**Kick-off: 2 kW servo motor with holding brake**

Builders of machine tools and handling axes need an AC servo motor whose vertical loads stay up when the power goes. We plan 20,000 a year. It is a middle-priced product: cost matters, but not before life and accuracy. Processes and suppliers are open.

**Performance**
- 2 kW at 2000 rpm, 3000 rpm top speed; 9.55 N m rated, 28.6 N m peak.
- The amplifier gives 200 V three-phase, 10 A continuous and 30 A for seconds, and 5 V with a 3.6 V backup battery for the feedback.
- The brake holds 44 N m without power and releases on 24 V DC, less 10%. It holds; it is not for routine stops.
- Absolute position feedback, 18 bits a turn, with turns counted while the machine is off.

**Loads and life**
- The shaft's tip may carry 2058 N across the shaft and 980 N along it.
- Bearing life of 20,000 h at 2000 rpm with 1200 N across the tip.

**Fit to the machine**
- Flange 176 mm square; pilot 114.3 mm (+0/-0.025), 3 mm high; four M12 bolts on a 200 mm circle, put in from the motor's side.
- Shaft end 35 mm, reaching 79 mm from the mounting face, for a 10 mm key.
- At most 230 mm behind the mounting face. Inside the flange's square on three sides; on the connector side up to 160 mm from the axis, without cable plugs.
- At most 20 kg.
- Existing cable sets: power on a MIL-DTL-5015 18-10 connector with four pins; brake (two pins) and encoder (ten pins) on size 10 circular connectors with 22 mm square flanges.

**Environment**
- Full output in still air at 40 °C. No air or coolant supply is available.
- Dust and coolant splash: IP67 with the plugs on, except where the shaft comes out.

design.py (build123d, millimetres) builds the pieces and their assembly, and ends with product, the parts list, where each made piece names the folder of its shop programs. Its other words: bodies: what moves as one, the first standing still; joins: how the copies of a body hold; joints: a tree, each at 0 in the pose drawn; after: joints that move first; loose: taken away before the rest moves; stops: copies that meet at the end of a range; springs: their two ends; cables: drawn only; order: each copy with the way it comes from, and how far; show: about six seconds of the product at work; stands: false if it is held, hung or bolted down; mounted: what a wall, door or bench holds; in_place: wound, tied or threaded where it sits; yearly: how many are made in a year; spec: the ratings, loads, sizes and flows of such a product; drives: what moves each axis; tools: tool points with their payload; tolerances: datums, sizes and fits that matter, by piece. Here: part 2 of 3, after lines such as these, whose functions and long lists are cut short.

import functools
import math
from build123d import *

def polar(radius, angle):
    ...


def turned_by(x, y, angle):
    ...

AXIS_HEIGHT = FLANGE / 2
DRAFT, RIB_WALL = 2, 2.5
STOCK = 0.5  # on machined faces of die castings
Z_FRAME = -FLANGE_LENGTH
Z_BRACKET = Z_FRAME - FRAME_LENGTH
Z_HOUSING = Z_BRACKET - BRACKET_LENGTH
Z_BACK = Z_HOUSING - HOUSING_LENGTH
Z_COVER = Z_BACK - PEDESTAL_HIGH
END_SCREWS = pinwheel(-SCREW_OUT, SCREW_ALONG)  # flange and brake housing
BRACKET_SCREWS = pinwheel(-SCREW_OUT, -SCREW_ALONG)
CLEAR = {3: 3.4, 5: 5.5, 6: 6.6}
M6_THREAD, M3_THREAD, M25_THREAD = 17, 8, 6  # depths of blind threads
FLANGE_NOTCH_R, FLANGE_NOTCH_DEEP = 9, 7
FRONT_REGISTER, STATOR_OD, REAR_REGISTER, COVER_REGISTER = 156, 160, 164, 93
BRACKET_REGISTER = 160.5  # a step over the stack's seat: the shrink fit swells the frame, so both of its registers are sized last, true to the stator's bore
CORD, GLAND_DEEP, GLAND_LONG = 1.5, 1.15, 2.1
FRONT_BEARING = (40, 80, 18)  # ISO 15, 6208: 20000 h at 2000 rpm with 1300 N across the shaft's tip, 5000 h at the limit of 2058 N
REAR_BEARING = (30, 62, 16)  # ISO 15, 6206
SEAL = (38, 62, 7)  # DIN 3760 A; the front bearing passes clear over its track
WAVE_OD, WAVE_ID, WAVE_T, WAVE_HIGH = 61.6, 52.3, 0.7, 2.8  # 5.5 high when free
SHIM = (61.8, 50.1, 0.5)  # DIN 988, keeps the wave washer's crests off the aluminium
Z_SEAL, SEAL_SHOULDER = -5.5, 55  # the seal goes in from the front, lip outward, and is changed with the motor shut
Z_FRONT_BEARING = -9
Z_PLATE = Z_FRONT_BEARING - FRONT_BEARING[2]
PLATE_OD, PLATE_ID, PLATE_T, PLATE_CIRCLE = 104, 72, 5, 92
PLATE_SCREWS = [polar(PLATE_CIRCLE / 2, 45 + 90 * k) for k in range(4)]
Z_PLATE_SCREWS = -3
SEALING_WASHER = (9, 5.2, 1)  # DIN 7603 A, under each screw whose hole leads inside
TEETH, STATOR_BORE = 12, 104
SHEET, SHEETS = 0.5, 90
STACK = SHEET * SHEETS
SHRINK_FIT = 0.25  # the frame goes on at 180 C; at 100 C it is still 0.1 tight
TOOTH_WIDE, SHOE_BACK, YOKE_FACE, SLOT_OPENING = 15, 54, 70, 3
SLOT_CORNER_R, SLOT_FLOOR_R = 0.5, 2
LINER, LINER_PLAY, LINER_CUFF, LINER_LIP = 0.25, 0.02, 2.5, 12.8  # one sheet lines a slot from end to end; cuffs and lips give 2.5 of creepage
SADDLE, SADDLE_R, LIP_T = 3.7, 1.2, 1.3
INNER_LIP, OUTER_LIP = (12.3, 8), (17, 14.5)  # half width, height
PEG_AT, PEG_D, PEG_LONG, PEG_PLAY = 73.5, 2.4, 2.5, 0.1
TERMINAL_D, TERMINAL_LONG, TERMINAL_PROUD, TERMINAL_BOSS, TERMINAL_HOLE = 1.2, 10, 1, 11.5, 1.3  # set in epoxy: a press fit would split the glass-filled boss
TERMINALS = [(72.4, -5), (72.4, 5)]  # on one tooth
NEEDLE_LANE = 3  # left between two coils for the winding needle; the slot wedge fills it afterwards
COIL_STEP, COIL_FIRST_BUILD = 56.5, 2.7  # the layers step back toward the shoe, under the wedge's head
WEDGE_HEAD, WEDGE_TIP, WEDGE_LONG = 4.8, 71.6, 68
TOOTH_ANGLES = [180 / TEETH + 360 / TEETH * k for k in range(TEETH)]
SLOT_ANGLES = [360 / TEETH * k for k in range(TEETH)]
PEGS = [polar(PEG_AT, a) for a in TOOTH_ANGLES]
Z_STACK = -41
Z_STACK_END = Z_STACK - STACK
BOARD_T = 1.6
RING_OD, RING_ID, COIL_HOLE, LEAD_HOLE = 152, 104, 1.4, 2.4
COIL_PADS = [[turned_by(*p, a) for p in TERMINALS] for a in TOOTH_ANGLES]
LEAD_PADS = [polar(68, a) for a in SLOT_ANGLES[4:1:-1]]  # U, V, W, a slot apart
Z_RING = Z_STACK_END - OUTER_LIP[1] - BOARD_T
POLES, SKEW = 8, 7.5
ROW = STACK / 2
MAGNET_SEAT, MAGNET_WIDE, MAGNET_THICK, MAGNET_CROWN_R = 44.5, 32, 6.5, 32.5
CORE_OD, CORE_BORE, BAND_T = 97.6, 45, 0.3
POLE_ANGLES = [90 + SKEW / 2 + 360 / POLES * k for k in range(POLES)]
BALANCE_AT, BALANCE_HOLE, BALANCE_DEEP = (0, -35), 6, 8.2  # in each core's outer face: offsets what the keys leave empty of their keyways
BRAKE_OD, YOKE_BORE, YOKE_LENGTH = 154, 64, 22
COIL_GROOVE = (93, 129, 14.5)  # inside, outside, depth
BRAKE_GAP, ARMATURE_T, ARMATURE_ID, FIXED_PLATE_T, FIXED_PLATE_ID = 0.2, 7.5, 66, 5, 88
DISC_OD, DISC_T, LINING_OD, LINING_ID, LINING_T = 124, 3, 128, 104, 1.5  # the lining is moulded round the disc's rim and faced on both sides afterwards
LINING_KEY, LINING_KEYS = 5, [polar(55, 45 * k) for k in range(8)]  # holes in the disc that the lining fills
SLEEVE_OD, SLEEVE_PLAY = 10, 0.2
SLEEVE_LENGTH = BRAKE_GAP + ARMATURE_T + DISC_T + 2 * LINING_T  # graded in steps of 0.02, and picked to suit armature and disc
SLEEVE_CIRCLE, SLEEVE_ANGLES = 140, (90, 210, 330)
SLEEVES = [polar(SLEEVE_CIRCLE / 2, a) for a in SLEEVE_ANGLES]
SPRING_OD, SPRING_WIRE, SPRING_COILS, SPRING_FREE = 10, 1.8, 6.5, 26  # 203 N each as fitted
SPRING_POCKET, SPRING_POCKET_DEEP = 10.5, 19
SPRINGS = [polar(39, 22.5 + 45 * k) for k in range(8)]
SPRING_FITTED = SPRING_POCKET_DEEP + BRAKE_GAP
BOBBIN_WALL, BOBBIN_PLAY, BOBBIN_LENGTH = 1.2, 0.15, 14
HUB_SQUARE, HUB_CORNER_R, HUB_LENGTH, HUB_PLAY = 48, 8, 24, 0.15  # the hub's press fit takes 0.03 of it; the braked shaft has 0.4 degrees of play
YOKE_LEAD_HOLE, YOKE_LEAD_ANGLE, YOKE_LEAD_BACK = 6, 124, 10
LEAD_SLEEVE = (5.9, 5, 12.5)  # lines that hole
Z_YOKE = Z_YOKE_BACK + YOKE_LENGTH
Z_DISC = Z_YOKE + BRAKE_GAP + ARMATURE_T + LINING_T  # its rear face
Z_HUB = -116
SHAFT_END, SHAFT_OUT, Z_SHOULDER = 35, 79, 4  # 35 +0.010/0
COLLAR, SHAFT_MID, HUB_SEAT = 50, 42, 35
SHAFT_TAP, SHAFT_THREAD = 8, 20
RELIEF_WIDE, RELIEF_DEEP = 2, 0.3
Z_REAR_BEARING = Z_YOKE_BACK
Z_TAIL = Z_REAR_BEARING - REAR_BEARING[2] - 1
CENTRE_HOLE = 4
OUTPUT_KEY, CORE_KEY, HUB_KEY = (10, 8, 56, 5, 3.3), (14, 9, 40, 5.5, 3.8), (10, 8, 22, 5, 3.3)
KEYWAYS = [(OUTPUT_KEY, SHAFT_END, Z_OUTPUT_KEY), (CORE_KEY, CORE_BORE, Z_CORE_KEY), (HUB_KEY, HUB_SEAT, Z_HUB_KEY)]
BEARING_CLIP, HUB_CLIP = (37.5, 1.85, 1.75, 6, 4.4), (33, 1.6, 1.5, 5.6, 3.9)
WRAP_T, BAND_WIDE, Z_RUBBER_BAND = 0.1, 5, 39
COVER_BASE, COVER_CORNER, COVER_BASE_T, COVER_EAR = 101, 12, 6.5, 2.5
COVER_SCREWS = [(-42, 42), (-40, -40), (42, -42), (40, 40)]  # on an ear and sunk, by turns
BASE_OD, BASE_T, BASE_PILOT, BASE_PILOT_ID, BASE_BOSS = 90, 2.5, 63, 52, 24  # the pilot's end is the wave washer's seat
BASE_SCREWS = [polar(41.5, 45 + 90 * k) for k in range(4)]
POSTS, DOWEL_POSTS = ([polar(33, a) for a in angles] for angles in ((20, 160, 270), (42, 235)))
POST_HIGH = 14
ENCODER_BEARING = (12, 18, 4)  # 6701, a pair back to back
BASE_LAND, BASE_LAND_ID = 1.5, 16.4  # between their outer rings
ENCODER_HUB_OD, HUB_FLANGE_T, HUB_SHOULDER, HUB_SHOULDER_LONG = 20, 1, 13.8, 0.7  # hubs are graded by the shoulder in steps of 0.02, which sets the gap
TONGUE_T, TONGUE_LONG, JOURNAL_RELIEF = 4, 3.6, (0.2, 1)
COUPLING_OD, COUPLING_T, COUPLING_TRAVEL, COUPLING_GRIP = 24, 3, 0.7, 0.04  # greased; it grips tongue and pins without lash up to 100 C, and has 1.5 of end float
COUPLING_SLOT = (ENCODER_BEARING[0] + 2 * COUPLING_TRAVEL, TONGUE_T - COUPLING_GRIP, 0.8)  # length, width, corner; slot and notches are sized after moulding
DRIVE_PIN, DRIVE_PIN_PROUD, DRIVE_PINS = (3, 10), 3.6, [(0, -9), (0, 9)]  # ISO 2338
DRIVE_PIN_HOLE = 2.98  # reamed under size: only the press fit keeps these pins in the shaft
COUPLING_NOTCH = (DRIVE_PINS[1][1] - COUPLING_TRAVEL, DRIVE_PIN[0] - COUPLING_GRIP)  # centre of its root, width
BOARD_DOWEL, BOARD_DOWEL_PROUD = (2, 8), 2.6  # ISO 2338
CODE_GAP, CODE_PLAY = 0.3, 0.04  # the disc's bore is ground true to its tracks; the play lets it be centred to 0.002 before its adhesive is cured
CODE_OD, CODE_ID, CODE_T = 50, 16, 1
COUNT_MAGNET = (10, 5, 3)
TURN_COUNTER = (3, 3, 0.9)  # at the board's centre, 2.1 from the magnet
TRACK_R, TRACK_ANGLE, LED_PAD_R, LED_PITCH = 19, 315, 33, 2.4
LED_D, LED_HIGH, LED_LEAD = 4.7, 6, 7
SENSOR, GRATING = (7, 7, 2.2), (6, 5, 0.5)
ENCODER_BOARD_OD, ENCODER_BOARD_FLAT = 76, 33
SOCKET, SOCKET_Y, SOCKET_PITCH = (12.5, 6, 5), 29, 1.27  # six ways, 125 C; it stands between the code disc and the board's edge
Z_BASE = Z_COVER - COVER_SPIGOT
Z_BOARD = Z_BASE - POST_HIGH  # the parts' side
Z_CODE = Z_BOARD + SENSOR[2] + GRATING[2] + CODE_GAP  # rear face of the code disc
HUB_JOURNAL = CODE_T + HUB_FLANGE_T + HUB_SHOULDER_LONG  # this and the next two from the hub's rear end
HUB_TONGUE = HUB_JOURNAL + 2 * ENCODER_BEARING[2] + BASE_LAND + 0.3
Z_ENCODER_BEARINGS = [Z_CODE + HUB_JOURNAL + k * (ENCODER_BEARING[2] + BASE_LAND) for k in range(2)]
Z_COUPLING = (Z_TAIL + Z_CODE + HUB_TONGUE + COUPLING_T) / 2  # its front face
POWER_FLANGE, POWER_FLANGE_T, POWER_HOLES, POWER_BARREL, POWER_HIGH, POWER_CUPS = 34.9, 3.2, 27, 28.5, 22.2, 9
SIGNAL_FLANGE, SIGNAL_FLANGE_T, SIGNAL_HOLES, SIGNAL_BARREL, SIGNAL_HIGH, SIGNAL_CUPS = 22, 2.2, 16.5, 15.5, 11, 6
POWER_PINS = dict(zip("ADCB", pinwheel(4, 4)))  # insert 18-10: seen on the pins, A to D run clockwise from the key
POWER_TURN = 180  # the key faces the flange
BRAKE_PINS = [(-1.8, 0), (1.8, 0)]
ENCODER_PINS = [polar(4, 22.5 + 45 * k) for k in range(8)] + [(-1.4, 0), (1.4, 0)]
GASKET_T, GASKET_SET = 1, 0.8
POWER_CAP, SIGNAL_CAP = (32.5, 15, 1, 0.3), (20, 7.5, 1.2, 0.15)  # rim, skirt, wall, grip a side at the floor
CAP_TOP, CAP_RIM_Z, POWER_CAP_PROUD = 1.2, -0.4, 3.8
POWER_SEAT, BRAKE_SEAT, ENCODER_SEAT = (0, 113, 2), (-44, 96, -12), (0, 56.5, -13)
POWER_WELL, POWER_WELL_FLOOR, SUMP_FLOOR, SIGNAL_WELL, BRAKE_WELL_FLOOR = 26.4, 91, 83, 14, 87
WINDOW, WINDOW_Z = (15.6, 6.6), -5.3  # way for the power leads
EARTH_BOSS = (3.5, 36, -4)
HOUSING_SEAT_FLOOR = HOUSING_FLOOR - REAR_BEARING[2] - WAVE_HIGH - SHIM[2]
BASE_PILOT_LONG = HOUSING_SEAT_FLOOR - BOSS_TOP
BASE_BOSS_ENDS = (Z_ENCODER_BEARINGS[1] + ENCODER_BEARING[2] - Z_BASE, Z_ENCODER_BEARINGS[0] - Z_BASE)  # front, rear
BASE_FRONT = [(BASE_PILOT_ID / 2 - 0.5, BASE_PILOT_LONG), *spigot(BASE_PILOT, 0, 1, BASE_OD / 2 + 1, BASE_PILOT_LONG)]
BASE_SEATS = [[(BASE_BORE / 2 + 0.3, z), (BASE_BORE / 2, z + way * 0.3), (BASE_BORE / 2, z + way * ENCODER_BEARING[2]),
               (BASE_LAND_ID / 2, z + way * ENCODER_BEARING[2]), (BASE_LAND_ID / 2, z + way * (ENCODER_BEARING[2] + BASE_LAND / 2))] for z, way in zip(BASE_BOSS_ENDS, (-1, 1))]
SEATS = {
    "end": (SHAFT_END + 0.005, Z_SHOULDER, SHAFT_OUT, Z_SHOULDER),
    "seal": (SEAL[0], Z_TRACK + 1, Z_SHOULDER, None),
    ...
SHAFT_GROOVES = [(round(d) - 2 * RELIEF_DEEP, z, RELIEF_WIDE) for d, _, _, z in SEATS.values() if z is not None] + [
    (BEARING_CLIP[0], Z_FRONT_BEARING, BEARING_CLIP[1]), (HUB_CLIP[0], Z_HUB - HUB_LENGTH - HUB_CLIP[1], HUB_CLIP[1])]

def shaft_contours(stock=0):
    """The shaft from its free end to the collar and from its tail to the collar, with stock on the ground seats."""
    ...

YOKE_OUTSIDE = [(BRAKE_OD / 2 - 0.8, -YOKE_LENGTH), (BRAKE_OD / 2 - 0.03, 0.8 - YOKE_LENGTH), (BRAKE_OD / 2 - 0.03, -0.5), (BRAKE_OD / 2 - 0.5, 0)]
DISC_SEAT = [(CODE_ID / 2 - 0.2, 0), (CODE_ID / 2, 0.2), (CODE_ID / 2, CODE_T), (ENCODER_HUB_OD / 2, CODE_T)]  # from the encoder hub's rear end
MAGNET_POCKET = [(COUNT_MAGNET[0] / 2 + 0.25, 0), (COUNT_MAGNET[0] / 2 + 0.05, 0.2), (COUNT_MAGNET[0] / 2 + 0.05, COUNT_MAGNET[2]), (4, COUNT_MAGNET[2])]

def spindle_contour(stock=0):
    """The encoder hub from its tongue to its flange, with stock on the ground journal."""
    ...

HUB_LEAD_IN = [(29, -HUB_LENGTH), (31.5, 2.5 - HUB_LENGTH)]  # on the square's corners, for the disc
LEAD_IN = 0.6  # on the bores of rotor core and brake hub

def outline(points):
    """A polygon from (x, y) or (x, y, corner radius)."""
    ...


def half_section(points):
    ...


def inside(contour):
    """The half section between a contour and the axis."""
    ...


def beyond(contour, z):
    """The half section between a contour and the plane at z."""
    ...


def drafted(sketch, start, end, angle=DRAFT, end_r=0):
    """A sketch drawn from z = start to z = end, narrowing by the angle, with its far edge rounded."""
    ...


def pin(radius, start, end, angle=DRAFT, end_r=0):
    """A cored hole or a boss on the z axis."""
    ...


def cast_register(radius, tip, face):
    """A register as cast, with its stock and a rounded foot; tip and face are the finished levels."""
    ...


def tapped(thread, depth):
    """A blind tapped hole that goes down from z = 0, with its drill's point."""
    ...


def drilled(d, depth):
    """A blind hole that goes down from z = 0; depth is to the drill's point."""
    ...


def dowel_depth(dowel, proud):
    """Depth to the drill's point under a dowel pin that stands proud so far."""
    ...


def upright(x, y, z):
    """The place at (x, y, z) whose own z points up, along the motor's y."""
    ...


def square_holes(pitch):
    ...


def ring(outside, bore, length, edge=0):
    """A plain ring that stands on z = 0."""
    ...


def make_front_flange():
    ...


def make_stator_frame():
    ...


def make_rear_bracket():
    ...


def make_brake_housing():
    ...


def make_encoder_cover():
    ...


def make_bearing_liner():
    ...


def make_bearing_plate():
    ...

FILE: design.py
# ---------------------------------------------------------------- stator

def slot_corners():
    """One winding slot, about the x axis, open toward the bore."""
    half = 180 / TEETH
    neck = (SHOE_BACK - SLOT_OPENING / 2 * math.sin(math.radians(half))) / math.cos(math.radians(half))
    side = [(STATOR_BORE / 2 - 3, -SLOT_OPENING / 2), (neck, -SLOT_OPENING / 2, 0.4),
            (*turned_by(SHOE_BACK, TOOTH_WIDE / 2, -half), SLOT_CORNER_R), (*turned_by(YOKE_FACE, TOOTH_WIDE / 2, -half), SLOT_CORNER_R)]
    return [*side, (YOKE_FACE / math.cos(math.radians(half)), 0, SLOT_FLOOR_R), *mirrored(side)]


def mirrored(points):
    """The way back along the other side of the x axis."""
    return [(x, -y, *r) for x, y, *r in points[::-1]]


def make_stator_lamination():
    with BuildPart() as sheet:
        with BuildSketch():
            Circle((STATOR_OD + SHRINK_FIT) / 2)
            Circle(STATOR_BORE / 2, mode=Mode.SUBTRACT)
            with PolarLocations(0, TEETH):
                add(outline(slot_corners()), mode=Mode.SUBTRACT)
            with Locations(PEGS):
                Circle((PEG_D + PEG_PLAY) / 2, mode=Mode.SUBTRACT)
        extrude(amount=SHEET)
    return sheet.part


def liner_corners(depth=0):
    """The slot liner's face at a depth from its outside, from lip to lip."""
    half, gap = 180 / TEETH, LINER_PLAY + depth
    shoe, flank, yoke, r = SHOE_BACK + gap, TOOTH_WIDE / 2 + gap, YOKE_FACE - gap, SLOT_CORNER_R - depth
    side = [turned_by(shoe, LINER_LIP, -half), (*turned_by(shoe, flank, -half), r), (*turned_by(yoke, flank, -half), r)]
    return [*side, (yoke / math.cos(math.radians(half)), 0, SLOT_FLOOR_R + LINER - depth), *mirrored(side)]


def make_slot_liner():  # a class 155 polyester laminate
    with BuildPart() as liner:
        extrude(outline(liner_corners() + liner_corners(LINER)[::-1]), amount=STACK / 2 + LINER_CUFF, both=True)
    return liner.part


def wedge_corners():
    """The head lies on the liner's lips and shuts the slot; the web stands between the two phases."""
    half, web = math.radians(180 / TEETH), NEEDLE_LANE / 2 - LINER_PLAY
    seat = (SHOE_BACK + 2 * LINER_PLAY + LINER) / math.cos(half)
    edge = seat - WEDGE_HEAD / 2 * math.tan(half)
    side = [(edge, WEDGE_HEAD / 2), (edge + 1, WEDGE_HEAD / 2), (edge + 1.4, web), (WEDGE_TIP - 0.4, web), (WEDGE_TIP, web - 0.4)]
    return [(seat, 0), *side, *mirrored(side)]


def make_slot_wedge():
    with BuildPart() as wedge:
        extrude(outline(wedge_corners()), amount=WEDGE_LONG / 2, both=True)
    return wedge.part


def strip(x0, x1, y0, y1):
    return outline([(x0, y0), (x1, y0), (x1, y1), (x0, y1)])


TERMINAL_FOOT = OUTER_LIP[1] + BOARD_T + TERMINAL_PROUD - TERMINAL_LONG


def make_tooth_insulator():
    """The end of a tooth: a saddle and two lips carry the end turns, two bosses the terminals, and the outer lip the connection ring. z = 0 is the stack's end."""
    inner, outer, flank = SHOE_BACK - LINER_PLAY, YOKE_FACE + LINER_PLAY, TOOTH_WIDE / 2 - LINER_PLAY
    with BuildPart() as insulator:
        with BuildSketch(Plane.YZ.offset(inner - LIP_T / 2)):
            add(outline([(-flank, 0), (flank, 0), (flank, SADDLE, SADDLE_R), (-flank, SADDLE, SADDLE_R)]))
        extrude(amount=outer - inner + LIP_T)
        add(drafted(strip(inner - LIP_T, inner, -INNER_LIP[0], INNER_LIP[0]), 0, INNER_LIP[1], 0.8))
        add(drafted(strip(outer, outer + LIP_T + 0.2, -OUTER_LIP[0], OUTER_LIP[0]), 0, OUTER_LIP[1], 0.8))
        add(drafted(strip(outer - 1, outer + 3, -flank - 1, flank + 1), OUTER_LIP[1], TERMINAL_BOSS), mode=Mode.SUBTRACT)  # lets the wire ends through
        add(drafted(strip(outer + 1, PEG_AT + 2, -2.5, 2.5), 0, 1.5))
        with Locations((PEG_AT, 0)):
            add(pin(PEG_D / 2, 0, -PEG_LONG, 1, 0.4))
        with Locations(TERMINALS):
            add(pin(2, 0, TERMINAL_BOSS, 0.8))
            add(pin(TERMINAL_HOLE / 2, TERMINAL_BOSS, TERMINAL_FOOT, 0), mode=Mode.SUBTRACT)
        for side in (-1, 1):  # the saddle is cored from below
            add(drafted(strip(inner + 0.5, outer - 0.5, side * 0.6, side * (flank - LIP_T)), 0, SADDLE - 1.6, end_r=0.5), mode=Mode.SUBTRACT)
    return insulator.part


def make_stator_coil():
    """121 turns on one tooth, thicker toward the yoke, at a copper fill of 45%; both wire ends are wrapped round their terminals."""
    half, lined = math.radians(180 / TEETH), LINER_PLAY + LINER
    wide, long = TOOTH_WIDE + 2 * lined + 0.06, STACK + 2 * SADDLE
    stations = (SHOE_BACK + lined + 0.15, COIL_STEP, YOKE_FACE - lined - 0.15)
    builds = (COIL_FIRST_BUILD, *((x * math.sin(half) - NEEDLE_LANE / 2) / math.cos(half) - wide / 2 for x in stations[1:]))
    wrap = -STACK / 2 - TERMINAL_BOSS - 0.05
    with BuildPart() as coil:
        for x, build in zip(stations, builds):
            with BuildSketch(Plane.YZ.offset(x)):
                RectangleRounded(wide + 2 * build, long + 2 * build, SADDLE_R + build)
        loft(ruled=True)
        with BuildSketch(Plane.YZ):
            RectangleRounded(wide, long, SADDLE_R)
        extrude(amount=STATOR_OD, mode=Mode.SUBTRACT)
        with BuildSketch(Plane.YZ.offset(YOKE_FACE - 1.5)):
            with Locations([(y, wrap - 0.6) for _, y in TERMINALS]):
                Circle(0.4)
        extrude(amount=TERMINALS[0][0] - TERMINAL_D + 0.2 - YOKE_FACE + 1.5)
        with Locations([(*p, wrap - 1.6) for p in TERMINALS]):
            add(ring(TERMINAL_D + 1.6, TERMINAL_D + 0.04, 1.6))
    return coil.part


def make_connection_ring():
    with BuildPart() as board:
        add(ring(RING_OD, RING_ID, BOARD_T))
        with Locations([p for pair in COIL_PADS for p in pair]):
            Hole(COIL_HOLE / 2)
        with Locations(LEAD_PADS):
            Hole(LEAD_HOLE / 2)
    return board.part


# ---------------------------------------------------------------- rotor

def make_shaft():
    nose, tail = shaft_contours()
    with BuildPart() as shaft:
        revolve(inside(nose + tail[-2::-1]), Axis.Z)
        for d, z, wide in SHAFT_GROOVES:
            with Locations((0, 0, z)):
                add(ring(d + 5, d, wide), mode=Mode.SUBTRACT)
        for (wide, _, long, deep, _), d, z in KEYWAYS:
            with BuildSketch(Plane(upright(0, d / 2 - deep, z))):
                SlotOverall(long, wide, rotation=90)
            extrude(amount=deep + 1, mode=Mode.SUBTRACT)
        with Locations([Pos(*p, Z_TAIL) * Rot(180, 0, 0) for p in DRIVE_PINS]):
            add(drilled(DRIVE_PIN_HOLE, dowel_depth(DRIVE_PIN, DRIVE_PIN_PROUD)), mode=Mode.SUBTRACT)
        with Locations((0, 0, SHAFT_OUT)):
            add(tapped(SHAFT_TAP, SHAFT_THREAD), mode=Mode.SUBTRACT)
        for z, way, d in ((SHAFT_OUT, -1, SHAFT_TAP + 3), (Z_TAIL, 1, CENTRE_HOLE)):  # 60 degree centres
            revolve(half_section([(0, z), (d / 2, z), (0, z + way * d / 2 * math.sqrt(3))]), Axis.Z, mode=Mode.SUBTRACT)
    return shaft.part


def keyed_bore(bore, key, stock=0):
    with BuildSketch() as hole:
        Circle(bore / 2 - stock)
        add(outline([(-key[0] / 2 - 0.03, 0), (key[0] / 2 + 0.03, 0), (key[0] / 2 + 0.03, bore / 2 + key[4], 0.3), (-key[0] / 2 - 0.03, bore / 2 + key[4], 0.3)]))
    return hole.sketch


def core_outline():
    with BuildSketch() as flat:
        Circle(CORE_OD / 2)
        with PolarLocations(MAGNET_SEAT, POLES, start_angle=POLE_ANGLES[0]):
            Rectangle(10, MAGNET_WIDE + 0.2, align=(Align.MIN, Align.CENTER), mode=Mode.SUBTRACT)
    return flat.sketch


def lead_in(bore, z, way):
    return inside([(bore / 2 + LEAD_IN, z), (bore / 2 - 1, z + way * (LEAD_IN + 1))])


def make_rotor_core():
    """One row's core. Its keyway stands half the skew off a pole, so the second core, turned over, gives the skew."""
    with BuildPart() as core:
        extrude(core_outline(), amount=-ROW)
        extrude(keyed_bore(CORE_BORE, CORE_KEY), amount=-ROW, mode=Mode.SUBTRACT)
        revolve(lead_in(CORE_BORE, 0, -1), Axis.Z, mode=Mode.SUBTRACT)
        revolve(lead_in(CORE_BORE, -ROW, 1), Axis.Z, mode=Mode.SUBTRACT)
        with Locations(BALANCE_AT):
            add(drilled(BALANCE_HOLE, BALANCE_DEEP), mode=Mode.SUBTRACT)
    return core.part


def make_rotor_magnet():
    with BuildPart() as magnet:
        with BuildSketch():
            with Locations((MAGNET_THICK - MAGNET_CROWN_R, 0)):
                Circle(MAGNET_CROWN_R)
            Rectangle(2 * MAGNET_THICK, MAGNET_WIDE, align=(Align.MIN, Align.CENTER), mode=Mode.INTERSECT)
        extrude(amount=ROW / 2 - 0.1, both=True)
    return magnet.part


def make_magnet_band():
    """Glass tape drawn tight over the crowns of one row."""
    centre = MAGNET_SEAT + MAGNET_THICK - MAGNET_CROWN_R
    with BuildPart() as band:
        with BuildSketch():
            for r, mode in ((MAGNET_CROWN_R + BAND_T, Mode.ADD), (MAGNET_CROWN_R, Mode.SUBTRACT)):
                add(outline([(*polar(centre + r / math.cos(math.pi / POLES), a), r) for a in POLE_ANGLES]), mode=mode)
        extrude(amount=ROW / 2 - 0.5, both=True)
    return band.part


# ---------------------------------------------------------------- brake

def make_brake_yoke():
    with BuildPart() as yoke:
        revolve(half_section([*YOKE_OUTSIDE, (YOKE_BORE / 2, 0), (YOKE_BORE / 2, -YOKE_LENGTH)]), Axis.Z)
        with Locations((0, 0, -COIL_GROOVE[2])):
            add(ring(COIL_GROOVE[1], COIL_GROOVE[0], COIL_GROOVE[2]), mode=Mode.SUBTRACT)
        with Locations(SPRINGS):
            Hole(SPRING_POCKET / 2, SPRING_POCKET_DEEP)
        with Locations(SLEEVES):
            Hole(5 / 2)  # M5 right through: fixed plate from the front, housing from the rear
        with Locations(Rot(0, 0, YOKE_LEAD_ANGLE) * Pos(BRAKE_OD / 2, 0, -YOKE_LEAD_BACK) * Rot(0, 90, 0)):
            Hole(YOKE_LEAD_HOLE / 2, (BRAKE_OD - COIL_GROOVE[1]) / 2 + 2)
    return yoke.part


BOBBIN_BORE, BOBBIN_RIM = COIL_GROOVE[0] / 2 + BOBBIN_PLAY, COIL_GROOVE[1] / 2 - BOBBIN_PLAY
BOBBIN_BARREL = BOBBIN_BORE + BOBBIN_WALL + 0.1
BOBBIN_TAPER = 0.2


def make_brake_bobbin():
    with BuildPart() as bobbin:
        revolve(half_section([
            (BOBBIN_BORE, 0), (BOBBIN_RIM, 0), (BOBBIN_RIM, BOBBIN_WALL - BOBBIN_TAPER), (BOBBIN_BARREL, BOBBIN_WALL + BOBBIN_TAPER, 0.5),
            (BOBBIN_BARREL, BOBBIN_LENGTH - BOBBIN_WALL - BOBBIN_TAPER, 0.5), (BOBBIN_RIM, BOBBIN_LENGTH - BOBBIN_WALL + BOBBIN_TAPER),
            (BOBBIN_RIM, BOBBIN_LENGTH), (BOBBIN_BORE + BOBBIN_TAPER, BOBBIN_LENGTH)]), Axis.Z)
    return bobbin.part


def make_brake_coil():
    low = BOBBIN_WALL + BOBBIN_TAPER
    with BuildPart() as coil:
        revolve(half_section([(BOBBIN_BARREL, low, 0.6), (BOBBIN_RIM - 0.5, low, 0.6), (BOBBIN_RIM - 0.5, BOBBIN_LENGTH - low, 0.6), (BOBBIN_BARREL, BOBBIN_LENGTH - low, 0.6)]), Axis.Z)
    return coil.part


def sleeve_notch():
    """The notch by which the armature slides on a sleeve, on the x axis."""
    half, root = (SLEEVE_OD + SLEEVE_PLAY) / 2, SLEEVE_CIRCLE / 2 - SLEEVE_OD / 2 - 0.2
    return [(root, -half, half - 0.1), (BRAKE_OD / 2 + 6, -half), (BRAKE_OD / 2 + 6, half), (root, half, half - 0.1)]


def make_brake_armature():
    with BuildPart() as armature:
        add(ring(BRAKE_OD, ARMATURE_ID, ARMATURE_T))
        with BuildSketch():
            with PolarLocations(0, len(SLEEVES), start_angle=SLEEVE_ANGLES[0]):
                add(outline(sleeve_notch()))
        extrude(amount=ARMATURE_T, mode=Mode.SUBTRACT)
    return armature.part


COUNTERSINK = 11.3  # ISO 10642, M5


def make_brake_plate():
    with BuildPart() as plate:
        add(ring(BRAKE_OD, FIXED_PLATE_ID, FIXED_PLATE_T))
        with Locations([(x, y, FIXED_PLATE_T) for x, y in SLEEVES]):
            CounterSinkHole(CLEAR[5] / 2, COUNTERSINK / 2, counter_sink_angle=90)
    return plate.part


def hub_corners():
    return [(*polar(HUB_SQUARE / math.sqrt(2), 90 * k), HUB_CORNER_R) for k in range(4)]


def make_brake_disc():
    with BuildPart() as disc:
        with BuildSketch():
            Circle(DISC_OD / 2)
            RectangleRounded(HUB_SQUARE + HUB_PLAY, HUB_SQUARE + HUB_PLAY, HUB_CORNER_R, mode=Mode.SUBTRACT)
            with Locations(LINING_KEYS):
                Circle(LINING_KEY / 2, mode=Mode.SUBTRACT)
        extrude(amount=DISC_T)
    return disc.part


def make_brake_lining(stock=0):  # a fibre-filled phenolic friction compound
    """Both friction faces, joined round the disc's rim and through its holes; z = 0 is the disc's rear face."""
    low, high, lean = -LINING_T - stock, DISC_T + LINING_T + stock, math.tan(math.radians(DRAFT))
    side = [(LINING_OD / 2 - lean * abs(z - DISC_T / 2), z) for z in (low, DISC_T / 2, high)]
    with BuildPart() as lining:
        revolve(half_section([(LINING_ID / 2, low), *side, (LINING_ID / 2, high)]), Axis.Z)
        add(make_brake_disc(), mode=Mode.SUBTRACT)
    return lining.part


def make_brake_hub():
    with BuildPart() as hub:
        extrude(outline(hub_corners()), amount=-HUB_LENGTH)
        extrude(keyed_bore(HUB_SEAT, HUB_KEY), amount=-HUB_LENGTH, mode=Mode.SUBTRACT)
        revolve(lead_in(HUB_SEAT, 0, -1), Axis.Z, mode=Mode.SUBTRACT)
        revolve(beyond(HUB_LEAD_IN, -HUB_LENGTH - 1), Axis.Z, mode=Mode.SUBTRACT)
    return hub.part


SLEEVE_EDGE = 0.3


def make_brake_sleeve():
    with BuildPart() as sleeve:
        Cylinder(SLEEVE_OD / 2, SLEEVE_LENGTH, align=(Align.CENTER, Align.CENTER, Align.MIN))
        chamfer(sleeve.edges().filter_by(GeomType.CIRCLE), SLEEVE_EDGE)
        Hole(CLEAR[5] / 2)
    return sleeve.part


def make_brake_spring():
    return ring(SPRING_OD, SPRING_OD - 2 * SPRING_WIRE, SPRING_FITTED)


# ---------------------------------------------------------------- encoder

@functools.cache
def base_casting():
    (front, rear), holder, bore = BASE_BOSS_ENDS, -BASE_T - 4, BASE_LAND_ID / 2
    with BuildPart() as casting:
        revolve(half_section([
            (bore - 0.6, STOCK), (bore - 0.55, front), (BASE_PILOT_ID / 2 - 0.2, front, 0.8), (BASE_PILOT_ID / 2, BASE_PILOT_LONG + STOCK), *cast_register(BASE_PILOT / 2, BASE_PILOT_LONG, 0)[:2],
            (BASE_OD / 2, STOCK), (BASE_OD / 2 - 0.15, -BASE_T), (BASE_BOSS / 2 + 0.25, -BASE_T, 0.8), (BASE_BOSS / 2, rear), (bore - 0.2, rear)]), Axis.Z)
        for places, radius in ((POSTS, 3.5), (DOWEL_POSTS, 2.9)):
            with Locations(places):
                add(pin(radius, -BASE_T, -POST_HIGH - STOCK))
        with Locations(Rot(0, 0, TRACK_ANGLE) * Pos(TRACK_R, 0, 0)):
            add(pin(LED_D / 2 + 1.8, -BASE_T, holder))
            add(pin(LED_D / 2 + 0.25, holder, -BASE_T, 3), mode=Mode.SUBTRACT)
            add(drafted(strip(0, 6, -2.1, 2.1), holder, -BASE_T, 3), mode=Mode.SUBTRACT)  # lets its leads out
    return casting.part


def make_encoder_base():
    """Shuts the rear bearing's bore; carries the hub's bearings, the LED under the code disc, and the board on posts above it."""
    with BuildPart() as base:
        add(base_casting())
        revolve(beyond(BASE_FRONT, 10), Axis.Z, mode=Mode.SUBTRACT)
        revolve(inside(BASE_SEATS[0][:-1] + BASE_SEATS[1][-2::-1]), Axis.Z, mode=Mode.SUBTRACT)
        with Locations((0, 0, -POST_HIGH)):
            Cylinder(BASE_OD / 2, 2, align=(Align.CENTER, Align.CENTER, Align.MAX), mode=Mode.SUBTRACT)
        with Locations(BASE_SCREWS):
            Hole(CLEAR[3] / 2)
        for places, hole in ((POSTS, tapped(3, M3_THREAD)), (DOWEL_POSTS, drilled(BOARD_DOWEL[0], dowel_depth(BOARD_DOWEL, BOARD_DOWEL_PROUD)))):
            with Locations([Pos(*p, -POST_HIGH) * Rot(180, 0, 0) for p in places]):
                add(hole, mode=Mode.SUBTRACT)
    return base.part


def make_encoder_hub():
    """Disc seat, journal and drive tongue in one piece; z = 0 is its rear end."""
    deep, wide = JOURNAL_RELIEF
    with BuildPart() as hub:
        revolve(inside(spindle_contour() + DISC_SEAT[-2::-1]), Axis.Z)
        revolve(inside(MAGNET_POCKET[:-1]), Axis.Z, mode=Mode.SUBTRACT)
        with Locations((0, 0, HUB_JOURNAL)):
            add(ring(ENCODER_HUB_OD, ENCODER_BEARING[0] - 2 * deep, wide), mode=Mode.SUBTRACT)
        with BuildSketch(Plane.XY.offset(HUB_TONGUE)):
            Circle(ENCODER_HUB_OD / 2)
            Rectangle(ENCODER_HUB_OD, TONGUE_T, mode=Mode.SUBTRACT)
        extrude(amount=TONGUE_LONG, mode=Mode.SUBTRACT)
    return hub.part


def make_encoder_coupling(stock=0):
    """The Oldham slider: a slot for the hub's tongue and, square to it, two notches for the shaft's pins."""
    (long, wide, corner), (root, notch) = COUPLING_SLOT, COUPLING_NOTCH
    with BuildPart() as coupling:
        with BuildSketch():
            Circle(COUPLING_OD / 2)
            RectangleRounded(long - 2 * stock, wide - 2 * stock, corner - stock, mode=Mode.SUBTRACT)
            with PolarLocations(root + notch, 2, start_angle=90):
                SlotCenterToCenter(2 * notch, notch - 2 * stock, mode=Mode.SUBTRACT)
        extrude(amount=-COUPLING_T)
        chamfer(coupling.faces().sort_by(Axis.Z)[0].inner_wires()[0].edges(), 0.5 + stock)
    return coupling.part


BOARD_HOLE, DOWEL_HOLE, LED_HOLE = 3.2, 2.05, 0.8
LED_PADS = [turned_by(LED_PAD_R, side * LED_PITCH / 2, TRACK_ANGLE) for side in (-1, 1)]


def make_encoder_board():
    with BuildPart() as board:
        with BuildSketch():
            Circle(ENCODER_BOARD_OD / 2)
            with Locations((0, ENCODER_BOARD_FLAT)):
                Rectangle(ENCODER_BOARD_OD, 10, align=(Align.CENTER, Align.MIN), mode=Mode.SUBTRACT)
        extrude(amount=BOARD_T)
        with Locations(POSTS):
            Hole(BOARD_HOLE / 2)
        with Locations(DOWEL_POSTS):
            Hole(DOWEL_HOLE / 2)
        with Locations(LED_PADS):
            Hole(LED_HOLE / 2)
    return board.part


# ---------------------------------------------------------------- shipping caps

def cap(barrel, rim, skirt, wall, grip):
    """Pushed over a receptacle's barrel; its floor lies at z = 0."""
    r = barrel / 2
    with BuildPart() as part:
        revolve(half_section([(0, 0), (r - grip, 0), (r + 0.01 * skirt - grip, -skirt), (r + wall - 0.1, -skirt), (r + wall + 0.1, -1.6),
                              (rim / 2, CAP_RIM_Z), (rim / 2 - 0.05, CAP_TOP, 0.6), (0, CAP_TOP)]), Axis.Z)
    return part.part


def make_power_cap():
    return cap(POWER_BARREL, *POWER_CAP)


def make_signal_cap():
    return cap(SIGNAL_BARREL, *SIGNAL_CAP)


# ---------------------------------------------------------------- bought parts

def screw(head, length, d, key):
    """A screw from its head's half section; the shank points to -z. key: across the flats of its socket, or 0 for a cross recess."""
    top = head[0][1]
    with BuildPart() as part:
        revolve(inside([*head, (d / 2, 0.1 * d - length), (0.4 * d, -length)]), Axis.Z)
        with BuildSketch(Plane.XY.offset(top)):
            if key:
                RegularPolygon(key / 2, 6, major_radius=False)
            else:
                Rectangle(0.9 * d, 0.2 * d)
                Rectangle(0.2 * d, 0.9 * d)
        extrude(amount=-0.5 * d, mode=Mode.SUBTRACT)
    return part.part


def make_cap_screw(d, length):  # ISO 4762
    r, key = {5: (4.25, 4), 6: (5, 5)}[d]
    return screw([(r - 0.1 * d, d), (r, 0.9 * d), (r, 0), (d / 2, 0)], length, d, key)


def make_pan_screw(d, length):  # ISO 7045
    r, high = {2.5: (2.5, 2.1), 3: (2.8, 2.4), 4: (4, 3.1)}[d]
    return screw([(0.55 * r, high), (0.85 * r, 0.8 * high), (r, 0.45 * high), (r, 0), (d / 2, 0)], length, d, 0)


def make_sunk_screw(length):  # ISO 10642, M5
    return screw([(5.6, 0), (2.5, -3.1)], length, 5, 3)


def make_dowel(d, length):  # ISO 2338, and the coils' terminal pins
    with BuildPart() as dowel:
        Cylinder(d / 2, length, align=(Align.CENTER, Align.CENTER, Align.MIN))
        chamfer(dowel.edges().filter_by(GeomType.CIRCLE), 0.1 * d)
    return dowel.part


LOCK_WASHER = {3: (5.6, 1), 4: (7, 1.2)}  # DIN 7980
SAFETY_WASHER = (10, 6.4, 0.7)  # serrated, pressed flat


def make_lock_washer(d):
    outside, thick = LOCK_WASHER[d]
    with BuildPart() as washer:
        add(ring(outside, d + 0.1, thick))
        with Locations(Location((outside / 2, 0, thick / 2), (30, 0, 0))):
            Box(outside / 2, 0.25, 4 * thick, mode=Mode.SUBTRACT)
    return washer.part

def make_o_ring(register):
    with BuildPart() as o_ring:
        Torus(register / 2 + GLAND_DEEP / 2, CORD / 2)
    return o_ring.part


def ball_track(bore, outside):
    """Radius of the balls' circle and of a ball, and the rings' chamfer."""
    return (bore + outside) / 4, 0.15 * (outside - bore), min(0.8, (outside - bore) / 30)


def make_inner_ring(bore, outside, width):
    circle, ball, edge = ball_track(bore, outside)
    with BuildPart() as part:
        add(ring(2 * circle - 1.2 * ball, bore, width, edge))
        with Locations((0, 0, width / 2)):
            Torus(circle, ball + 0.03, mode=Mode.SUBTRACT)
    return part.part


def make_outer_ring(bore, outside, width):
    """With both seals, which lie below the faces."""
    (circle, ball, edge), r = ball_track(bore, outside), outside / 2
    lip, land = circle - 0.6 * ball + 0.2, circle + 0.7 * ball
    side = [(land, 2 * edge), (lip, 2 * edge), (lip, 0.75 * edge), (land, 0.75 * edge), (land, 0), (r - edge, 0), (r, edge)]
    with BuildPart() as part:
        revolve(half_section(side + [(x, width - z) for x, z in side[::-1]]), Axis.Z)
        with Locations((0, 0, width / 2)):
            Torus(circle, ball)
    return part.part


def make_shaft_seal():
    r, room, w = SEAL[0] / 2, (SEAL[1] - SEAL[0]) / 2, SEAL[2]
    case = [(0.93, 0), (1, 0.1), (1, 0.9), (0.93, 1), (0.76, 1), (0.72, 0.95), (0.72, 0.28)]
    lip = [(0.3, 0.28), (0.25, 0.42), (0.3, 0.56), (0.3, 0.76), (0.36, 0.8), (0.36, 0.88), (0.3, 0.95), (0.23, 0.95), (0, 0.72), (0.205, 0.28), (0.22, 0)]
    with BuildPart() as seal:
        revolve(half_section([(r + a * room, b * w) for a, b in case] + [(r + a * w, b * w) for a, b in lip]), Axis.Z)
    return seal.part


def make_wave_washer():
    wave = (WAVE_HIGH - WAVE_T) / 2
    rims = [Edge.make_spline([(*polar(d / 2, a), wave + polar(wave, 3 * a)[0]) for a in range(0, 360, 10)], periodic=True) for d in (WAVE_ID, WAVE_OD)]
    with BuildPart() as washer:
        extrude(Face.make_surface_from_curves(*rims), amount=WAVE_T, dir=(0, 0, 1))
    return washer.part


def make_circlip(groove, _, thick, lug, back):
    r, gap, wide = groove / 2, 0.15 * groove, 5
    with BuildPart() as clip:
        with BuildSketch():
            with Locations((0, 0.2 * back)):
                Circle(r + 0.8 * back)
            with Locations((0, -0.6 * r)):
                Rectangle(gap + 2 * wide, r + lug, align=(Align.CENTER, Align.MAX))
            Circle(r + lug, mode=Mode.INTERSECT)
            Circle(r, mode=Mode.SUBTRACT)
            Rectangle(gap, r + 2 * lug, align=(Align.CENTER, Align.MAX), mode=Mode.SUBTRACT)
            with Locations([(side * (gap + wide) / 2, -r - lug / 2 + 0.4) for side in (-1, 1)]):
                Circle(1.25, mode=Mode.SUBTRACT)
        extrude(amount=thick)
    return clip.part


def make_key(wide, high, long, *_):
    with BuildPart() as key:
        with BuildSketch():
            SlotOverall(long, wide, rotation=90)
        extrude(amount=high)
        chamfer(key.faces().filter_by(Plane.XY).edges(), 0.5)
    return key.part


def receptacle(flange, thick, holes, screw_d, barrel, high, cups, pins, pin_d):
    """A square-flange circular receptacle; the flange's underside is z = 0, and the solder cups point to -z."""
    r = barrel / 2
    with BuildPart() as part:
        with BuildSketch():
            RectangleRounded(flange, flange, (flange - holes) / 2 - 0.3)
            with Locations(square_holes(holes)):
                Circle(screw_d / 2 + 0.1, mode=Mode.SUBTRACT)
        extrude(amount=thick)
        revolve(inside([(r - 0.5, high), (r, high - 0.5), (r, 0.3 * high), (r - 0.8, 0.3 * high), (r - 0.8, thick / 2), (0.78 * r, thick / 2), (0.78 * r, -0.55 * cups)]), Axis.Z)
        with BuildSketch(Plane.XY.offset(high)):  # the mouth, with its polarising key
            Circle(0.82 * r)
            with Locations((0, 0.82 * r)):
                Rectangle(0.2 * r, 0.2 * r, mode=Mode.SUBTRACT)
        extrude(amount=-0.55 * high, mode=Mode.SUBTRACT)
        with BuildSketch(Plane.XY.offset(-cups)):
            with Locations(pins):
                Circle(pin_d / 2)
        extrude(amount=cups + 0.9 * high)
    return part.part


def make_power_receptacle():
    return receptacle(POWER_FLANGE, POWER_FLANGE_T, POWER_HOLES, 3, POWER_BARREL, POWER_HIGH, POWER_CUPS, list(POWER_PINS.values()), 2.4)


def make_signal_receptacle(pins, pin_d):
    return receptacle(SIGNAL_FLANGE, SIGNAL_FLANGE_T, SIGNAL_HOLES, 2.5, SIGNAL_BARREL, SIGNAL_HIGH, SIGNAL_CUPS, pins, pin_d)


def make_gasket(flange, holes, screw_d, bore):
    with BuildPart() as gasket:
        with BuildSketch():
            RectangleRounded(flange, flange, (flange - holes) / 2 - 0.3)
            Circle(bore / 2, mode=Mode.SUBTRACT)
            with Locations(square_holes(holes)):
                Circle(screw_d / 2 + 0.1, mode=Mode.SUBTRACT)
        extrude(amount=GASKET_T)
    return gasket.part


LUG_PALM, LUG_TUBE, LUG_END = 1.6, 4.2, 14


def make_earth_lug():
    with BuildPart() as lug:
        with BuildSketch():
            Circle(4)
            Rectangle(LUG_TUBE - 1, 8, align=(Align.CENTER, Align.MIN))
            Circle(4.3 / 2, mode=Mode.SUBTRACT)
        extrude(amount=LUG_PALM)
        with BuildSketch(Plane(upright(0, LUG_END / 2, LUG_TUBE / 2 + 0.05))):
            Circle(LUG_TUBE / 2)
            Circle(1.3, mode=Mode.SUBTRACT)
        extrude(amount=LUG_END / 2)
    return lug.part


def make_led():
    with BuildPart() as led:
        revolve(inside([(LED_D / 2, 0), (LED_D / 2, LED_HIGH, 1.8)]), Axis.Z)
        with BuildSketch(Plane.YZ):
            with Locations((-LED_PITCH / 2, 0.8), (LED_PITCH / 2, 0.8)):
                Circle(0.25)
        extrude(amount=LED_LEAD)
    return led.part


def make_block(length, width, high):
    with BuildPart() as block:
        Box(length, width, high, align=(Align.CENTER, Align.CENTER, Align.MIN))
    return block.part


PLUG = (10, 6.5, 3.5)


def make_board_socket():
    with BuildPart() as socket:
        add(make_block(*SOCKET))
        with Locations((0, PLUG[1] / 2 - 1, (SOCKET[2] - PLUG[2]) / 2)):
            add(make_block(*PLUG), mode=Mode.SUBTRACT)
    return socket.part


def make_shaft_wrap():
    r, long = SEATS["end"][0] / 2 + 0.02, SHAFT_OUT - Z_SHOULDER - RELIEF_WIDE
    with BuildPart() as wrap:
        revolve(half_section([(0, 0), (r, 0), (r, -long), (r + WRAP_T, -long), (r + WRAP_T, WRAP_T), (0, WRAP_T)]), Axis.Z)
    return wrap.part


def make_rubber_band():
    bore = SEATS["end"][0] + 0.04 + 2 * WRAP_T
    return ring(bore + 2, bore, BAND_WIDE, 0.2)


# ---------------------------------------------------------------- assembly

MOTOR = Location(Plane(origin=(0, 0, AXIS_HEIGHT), x_dir=(0, 1, 0), z_dir=(1, 0, 0)))
OVER = Rot(180, 0, 0)  # a piece turned to face the rear


def at(z, x=0, y=0, turn=0):
    return MOTOR * Rot(0, 0, turn) * Pos(x, y, z)


def on_seat(seat, station, lift=0, x=0, y=0):
    return MOTOR * upright(seat[0], seat[1] + lift, seat[2] + station) * Pos(x, y, 0)


def on_key(key, d, z):
    return MOTOR * upright(0, d / 2 - key[3], z)


SIGNAL_SEATS = [(BRAKE_SEAT, Z_HOUSING), (ENCODER_SEAT, Z_COVER)]
ROWS = [at(Z_STACK - ROW / 2), at(Z_STACK_END + ROW / 2) * Rot(0, 180, 0)]

if __name__ == "__main__":
    lamination, insulator, coil, magnet, band, core = make_stator_lamination(), make_tooth_insulator(), make_stator_coil(), make_rotor_magnet(), make_magnet_band(), make_rotor_core()
    liner, wedge, terminal = make_slot_liner(), make_slot_wedge(), make_dowel(TERMINAL_D, TERMINAL_LONG)
    spring, sleeve, signal_cap = make_brake_spring(), make_brake_sleeve(), make_signal_cap()
    small_inner, small_outer, drive_pin, board_dowel = make_inner_ring(*ENCODER_BEARING), make_outer_ring(*ENCODER_BEARING), make_dowel(*DRIVE_PIN), make_dowel(*BOARD_DOWEL)
    m6x25, m6x40, m5x30, m5x12, sunk = make_cap_screw(6, 25), make_cap_screw(6, 40), make_cap_screw(5, 30), make_cap_screw(5, 12), make_sunk_screw(30)
    m3x10, m3x8, m25x8 = make_pan_screw(3, 10), make_pan_screw(3, 8), make_pan_screw(2.5, 8)
    washer6, washer3, sealing_washer = ring(*SAFETY_WASHER), make_lock_washer(3), ring(*SEALING_WASHER)
    signal_gasket = make_gasket(SIGNAL_FLANGE, SIGNAL_HOLES, 2.5, SIGNAL_WELL)
    gasket_lift = (GASKET_SET - GASKET_T) / 2
    assembly = Compound(children=[
        at(0) * make_front_flange(),  # Front flange-1
        at(Z_FRAME) * make_stator_frame(),  # Stator frame-1
        at(Z_BRACKET) * make_rear_bracket(),  # Rear bracket-1
        at(Z_HOUSING) * make_brake_housing(),  # Brake housing-1
        at(Z_COVER) * make_encoder_cover(),  # Encoder cover-1
        *[at(-FLANGE_NOTCH_DEEP, *p) * m6x25 for p in END_SCREWS],  # Flange screw
        *[at(Z_HOUSING, *p) * OVER * washer6 for p in BRACKET_SCREWS],  # Lock washer
        *[at(Z_HOUSING - SAFETY_WASHER[2], *p) * OVER * m6x40 for p in BRACKET_SCREWS],  # Housing screw
        *[at(Z_BACK, *p) * OVER * washer6 for p in END_SCREWS],  # Lock washer
        *[at(Z_BACK - SAFETY_WASHER[2], *p) * OVER * m6x40 for p in END_SCREWS],  # Housing screw
        *[at(Z_COVER - COVER_EAR, *p) * OVER * washer3 for p in COVER_SCREWS],  # Cover washer
        *[at(Z_COVER - COVER_EAR - LOCK_WASHER[3][1], *p) * OVER * m3x10 for p in COVER_SCREWS],  # Cover screw
        at(Z_FRAME - GLAND_LONG / 2) * make_o_ring(FRONT_REGISTER),  # Flange O-ring-1
        at(Z_BRACKET + GLAND_LONG / 2) * make_o_ring(BRACKET_REGISTER),  # Bracket O-ring-1
        at(Z_HOUSING + GLAND_LONG / 2) * make_o_ring(REAR_REGISTER),  # Housing O-ring-1
        at(Z_COVER - GLAND_LONG / 2) * make_o_ring(COVER_REGISTER),  # Cover O-ring-1
        *[at(Z_STACK - SHEET * (k + 1)) * lamination for k in range(SHEETS)],  # Stator lamination
        *[at(Z_STACK - STACK / 2, turn=a) * liner for a in SLOT_ANGLES],  # Slot liner
        *[at(Z_STACK, turn=a) * insulator for a in TOOTH_ANGLES],  # Tooth insulator
        *[at(Z_STACK_END, turn=a) * OVER * insulator for a in TOOTH_ANGLES],  # Tooth insulator
        *[at(Z_STACK - STACK / 2, turn=a) * coil for a in TOOTH_ANGLES],  # Stator coil
        *[at(Z_STACK_END - TERMINAL_FOOT, *p) * OVER * terminal for pair in COIL_PADS for p in pair],  # Coil terminal
        *[at(Z_STACK - STACK / 2, turn=a) * wedge for a in SLOT_ANGLES],  # Slot wedge
        at(Z_RING) * make_connection_ring(),  # Connection ring-1
        at(0) * make_shaft(),  # Shaft-1
        on_key(*KEYWAYS[1]) * make_key(*CORE_KEY),  # Core key-1
        *[row * Pos(0, 0, ROW / 2) * core for row in ROWS],  # Rotor core
        *[row * Rot(0, 0, a) * Pos(MAGNET_SEAT, 0, 0) * magnet for row in ROWS for a in POLE_ANGLES],  # Rotor magnet
        *[row * band for row in ROWS],  # Magnet band
        at(Z_SEAL) * make_shaft_seal(),  # Shaft seal-1
        at(Z_PLATE) * make_inner_ring(*FRONT_BEARING),  # Front bearing inner-1
        at(Z_PLATE) * make_outer_ring(*FRONT_BEARING),  # Front bearing outer-1
        at(Z_FRONT_BEARING) * make_circlip(*BEARING_CLIP),  # Bearing circlip-1
        at(Z_PLATE - PLATE_T) * make_bearing_plate(),  # Bearing plate-1
        *[at(Z_PLATE_SCREWS, *p) * sealing_washer for p in PLATE_SCREWS],  # Sealing washer
        *[at(Z_PLATE_SCREWS + SEALING_WASHER[2], *p) * m5x30 for p in PLATE_SCREWS],  # Bearing plate screw
        at(Z_REAR_BEARING) * OVER * make_inner_ring(*REAR_BEARING),  # Rear bearing inner-1
        at(Z_REAR_BEARING) * OVER * make_outer_ring(*REAR_BEARING),  # Rear bearing outer-1
        at(Z_HOUSING + HOUSING_SEAT_FLOOR) * make_bearing_liner(),  # Bearing liner-1
        at(Z_HOUSING + HOUSING_SEAT_FLOOR) * ring(*SHIM),  # Shim-1
        at(Z_HOUSING + HOUSING_SEAT_FLOOR + SHIM[2]) * make_wave_washer(),  # Wave washer-1
        on_key(*KEYWAYS[2]) * make_key(*HUB_KEY),  # Hub key-1
        at(Z_HUB) * make_brake_hub(),  # Brake hub-1
        at(Z_HUB - HUB_LENGTH) * OVER * make_circlip(*HUB_CLIP),  # Hub circlip-1
        at(Z_YOKE) * make_brake_yoke(),  # Brake yoke-1
        at(Z_YOKE - COIL_GROOVE[2]) * make_brake_bobbin(),  # Brake bobbin-1
        at(Z_YOKE - COIL_GROOVE[2]) * make_brake_coil(),  # Brake coil-1
        at(Z_YOKE - YOKE_LEAD_BACK, COIL_GROOVE[1] / 2, turn=YOKE_LEAD_ANGLE) * Rot(0, 90, 0) * ring(*LEAD_SLEEVE),  # Lead sleeve-1
        *[at(Z_YOKE - SPRING_POCKET_DEEP, *p) * spring for p in SPRINGS],  # Brake spring
        at(Z_YOKE + BRAKE_GAP) * make_brake_armature(),  # Brake armature-1
        at(Z_DISC, turn=45) * make_brake_disc(),  # Brake disc-1
        at(Z_DISC, turn=45) * make_brake_lining(),  # Brake lining-1
        *[at(Z_YOKE, *p) * sleeve for p in SLEEVES],  # Brake sleeve
        at(Z_YOKE + SLEEVE_LENGTH) * make_brake_plate(),  # Brake plate-1
        *[at(Z_YOKE + SLEEVE_LENGTH + FIXED_PLATE_T - 0.05, *p) * sunk for p in SLEEVES],  # Brake plate screw
        *[at(Z_BACK, *p) * OVER * sealing_washer for p in SLEEVES],  # Sealing washer
        *[at(Z_BACK - SEALING_WASHER[2], *p) * OVER * m5x12 for p in SLEEVES],  # Yoke screw
        at(Z_BASE) * make_encoder_base(),  # Encoder base-1
        *[at(Z_BASE - BASE_T, *p) * OVER * m3x8 for p in BASE_SCREWS],  # Encoder base screw
        at(Z_BASE - BASE_T, TRACK_R, turn=TRACK_ANGLE) * OVER * make_led(),  # Encoder LED-1
        *[at(Z_TAIL - DRIVE_PIN_PROUD, *p) * drive_pin for p in DRIVE_PINS],  # Drive pin
        at(Z_COUPLING) * make_encoder_coupling(),  # Encoder coupling-1
        *[at(z) * small_inner for z in Z_ENCODER_BEARINGS],  # Encoder bearing inner
        *[at(z) * small_outer for z in Z_ENCODER_BEARINGS],  # Encoder bearing outer
        at(Z_CODE) * make_encoder_hub(),  # Encoder hub-1
        at(Z_CODE) * ring(CODE_OD, CODE_ID + CODE_PLAY, CODE_T),  # Code disc-1
        at(Z_CODE) * ring(*COUNT_MAGNET, 0.2),  # Turn-count magnet-1
        at(Z_BOARD - BOARD_T) * make_encoder_board(),  # Encoder board-1
        at(Z_BOARD) * make_block(*TURN_COUNTER),  # Turn counter-1
        at(Z_BOARD, TRACK_R, turn=TRACK_ANGLE) * make_block(*SENSOR),  # Photo sensor-1
        at(Z_BOARD + SENSOR[2], TRACK_R, turn=TRACK_ANGLE) * make_block(*GRATING),  # Grating-1
        at(Z_BOARD, 0, SOCKET_Y) * make_board_socket(),  # Board socket-1
        at(Z_BOARD + (SOCKET[2] - PLUG[2]) / 2, 0, SOCKET_Y + PLUG[1] / 2 - 1) * make_block(*PLUG),  # Board plug-1
        *[at(Z_BOARD - BOARD_T, *p) * OVER * m3x8 for p in POSTS],  # Board screw
        *[at(Z_BOARD - BOARD_DOWEL_PROUD, *p) * board_dowel for p in DOWEL_POSTS],  # Board dowel
        at(Z_BRACKET + EARTH_BOSS[2], *EARTH_BOSS[:2]) * make_earth_lug(),  # Earth lug-1
        at(Z_BRACKET + EARTH_BOSS[2] + LUG_PALM, *EARTH_BOSS[:2]) * make_lock_washer(4),  # Earth washer-1
        at(Z_BRACKET + EARTH_BOSS[2] + LUG_PALM + LOCK_WASHER[4][1], *EARTH_BOSS[:2]) * make_pan_screw(4, 10),  # Earth screw-1
        on_seat(POWER_SEAT, Z_BRACKET, gasket_lift) * make_gasket(POWER_FLANGE, POWER_HOLES, 3, POWER_WELL),  # Power gasket-1
        on_seat(POWER_SEAT, Z_BRACKET, GASKET_SET) * Rot(0, 0, POWER_TURN) * make_power_receptacle(),  # Power receptacle-1
        *[on_seat(POWER_SEAT, Z_BRACKET, GASKET_SET + POWER_FLANGE_T, *p) * m3x10 for p in square_holes(POWER_HOLES)],  # Power screw
        on_seat(POWER_SEAT, Z_BRACKET, GASKET_SET + POWER_HIGH + POWER_CAP_PROUD) * make_power_cap(),  # Power cap-1
        *[on_seat(*seat, gasket_lift) * signal_gasket for seat in SIGNAL_SEATS],  # Signal gasket
        on_seat(*SIGNAL_SEATS[0], GASKET_SET) * make_signal_receptacle(BRAKE_PINS, 1.6),  # Brake receptacle-1
        on_seat(*SIGNAL_SEATS[1], GASKET_SET) * make_signal_receptacle(ENCODER_PINS, 1),  # Encoder receptacle-1
        *[on_seat(*seat, GASKET_SET + SIGNAL_FLANGE_T, *p) * m25x8 for seat in SIGNAL_SEATS for p in square_holes(SIGNAL_HOLES)],  # Signal screw
        *[on_seat(*seat, GASKET_SET + SIGNAL_HIGH) * signal_cap for seat in SIGNAL_SEATS],  # Signal cap
        at(SHAFT_OUT) * make_shaft_wrap(),  # Shaft wrap-1
        at(Z_RUBBER_BAND) * make_rubber_band(),  # Rubber band-1
    ])


# ---------------------------------------------------------------- product

def world(x, y, z):
    return [z, x, AXIS_HEIGHT + y]


def copies(name, last, first=1):
    return [f"{name}-{k}" for k in range(first, last + 1)]


def made(folder, material, finish, **more):
    return {"folder": folder, "material": material, "finish": finish, **more}


def bought(name, material, finish, grams, **more):
    return {"bought": name, "material": material, "finish": finish, "grams": grams, **more}


def fit(d, z, size):
    """The limits of the diameter d, as drawn, at the level z of its piece."""
    return {"at": [0, -d / 2, z], "size": size}


def put(names, way, travel):
    return {"put": [names] if isinstance(names, str) else names, "from": way, "travel": travel}


def wire(d, colour, *points):
    """A lead through (x, y, z, heading) in the motor's coordinates."""
    return {"d": d, "finish": f"{colour} plastic", "through": [["stator", world(x, y, z), [way[2], way[0], way[1]]] for x, y, z, way in points]}


def cup(seat, station, cups, pin_at):
    return seat[0] + pin_at[0], seat[1] + GASKET_SET - cups, seat[2] + station - pin_at[1], RISE


FRONT, REAR, ABOVE = [1, 0, 0], [-1, 0, 0], [0, 0, 1]
RISE, FALL, BACKWARD = (0, 1, 0), (0, -1, 0), (0, 0, -1)
PAINT = "#171918 paint"
Z_WINDOW = Z_BRACKET + WINDOW_Z
POWER_WAYS = {"U": (-4.5, "A"), "V": (-1.5, "B"), "earth": (1.5, "D"), "W": (4.5, "C")}  # place in the window, pin as servo power cables have it


def power_rise(lead):
    x, letter = POWER_WAYS[lead]
    pin_at = turned_by(*POWER_PINS[letter], POWER_TURN)
    return (x, 77, Z_WINDOW, RISE), (x, POWER_WELL_FLOOR - 3, Z_WINDOW, RISE), cup(POWER_SEAT, Z_BRACKET, POWER_CUPS, pin_at)


def phase_lead(lead, pad):
    """From the connection ring to its pin; the outer two run behind the ring to the window."""
    way = -round(pad[0] / abs(LEAD_PADS[0][0]))
    behind = [(pad[0] + way * 8, pad[1], Z_WINDOW - 1, (way, 0, 0))] if way else []
    return [(*pad, Z_RING, BACKWARD), *behind, *power_rise(lead)]


def brake_lead(pin_at):
    side, z, out = -pin_at[0] * 0.7, Z_YOKE - YOKE_LEAD_BACK, (*polar(1, YOKE_LEAD_ANGLE), 0)
    return [(*turned_by(BOBBIN_RIM - 0.5, side, YOKE_LEAD_ANGLE), z, out), (*turned_by(BRAKE_OD / 2 - 1.5, side, YOKE_LEAD_ANGLE), z, out),
            (BRAKE_SEAT[0] - side, 69, z, RISE), (BRAKE_SEAT[0] - side, BRAKE_WELL_FLOOR - 4, z, RISE), cup(BRAKE_SEAT, Z_HOUSING, SIGNAL_CUPS, pin_at)]


def led_lead(side):
    out, z = (*polar(1, TRACK_ANGLE), 0), Z_BASE - BASE_T - 0.8
    pad = turned_by(LED_PAD_R, side * LED_PITCH / 2, TRACK_ANGLE)
    return [(*turned_by(TRACK_R + LED_LEAD, side * LED_PITCH / 2, TRACK_ANGLE), z, out), (*pad, z - LED_PAD_R + TRACK_R + LED_LEAD, BACKWARD), (*pad, Z_BOARD, BACKWARD)]


def encoder_lead(way, pin_at):
    """From the plug over the board's edge, round a loop behind the board that lets the cover come off, and up to the receptacle."""
    x, plug, edge = (way - 2.5) * SOCKET_PITCH, Z_BOARD + SOCKET[2] / 2, SOCKET_Y + PLUG[1] - 1
    near, far, loop_y, loop_r = Z_BOARD - BOARD_T - 1.5, Z_BOARD - BOARD_T - 3.1, 12, 9
    return [(x, edge, plug, RISE), (x, edge + 2.8, (plug + near) / 2, BACKWARD), (x, edge, near, FALL), (x - loop_r, loop_y, near, FALL),
            (0, loop_y - loop_r + x, (near + far) / 2, (1, 0, 0)), (loop_r - x, loop_y, far, RISE), (-x, edge, far, RISE), (-x, edge + 8, Z_BOARD, (0, 0.75, 0.66)),
            cup(ENCODER_SEAT, Z_COVER, SIGNAL_CUPS, pin_at)]


ENCODER_WIRES = [("red", 0), ("black", 1), ("orange", 9), ("blue", 8), ("violet", 2), ("grey", 3)]  # 5 V, ground, battery, data pair, shield; the receptacle's pin
FRONT_BEARING_NAME = "deep groove ball bearing 6208-2RS, 40 x 80 x 18"
REAR_BEARING_NAME = "deep groove ball bearing 6206-2RS, 30 x 62 x 16"
ENCODER_BEARING_NAME = "deep groove ball bearing 6701-ZZ P5, 12 x 18 x 4"
BOARD_PLUG_NAME = "side-entry header with its keyed plug, pitch 1.27 mm, 6 ways, 1 A, rated 125 C"

product = {
    "name": "AC servo motor with holding brake, 2 kW",
    "yearly": 20000,
    "pieces": {
        "Front flange": made("front_flange", "aluminium A380", PAINT),
        "Stator frame": made("stator_frame", "aluminium 6063-T6", PAINT),
        "Rear bracket": made("rear_bracket", "aluminium A380", PAINT),
        "Brake housing": made("brake_housing", "aluminium A380", PAINT),
        "Encoder cover": made("encoder_cover", "aluminium A380", "#2a2c2d paint"),
        "Bearing plate": made("bearing_plate", "mild steel S235", "zinc steel"),
        "Bearing liner": made("bearing_liner", "structural steel S355", "bright steel"),
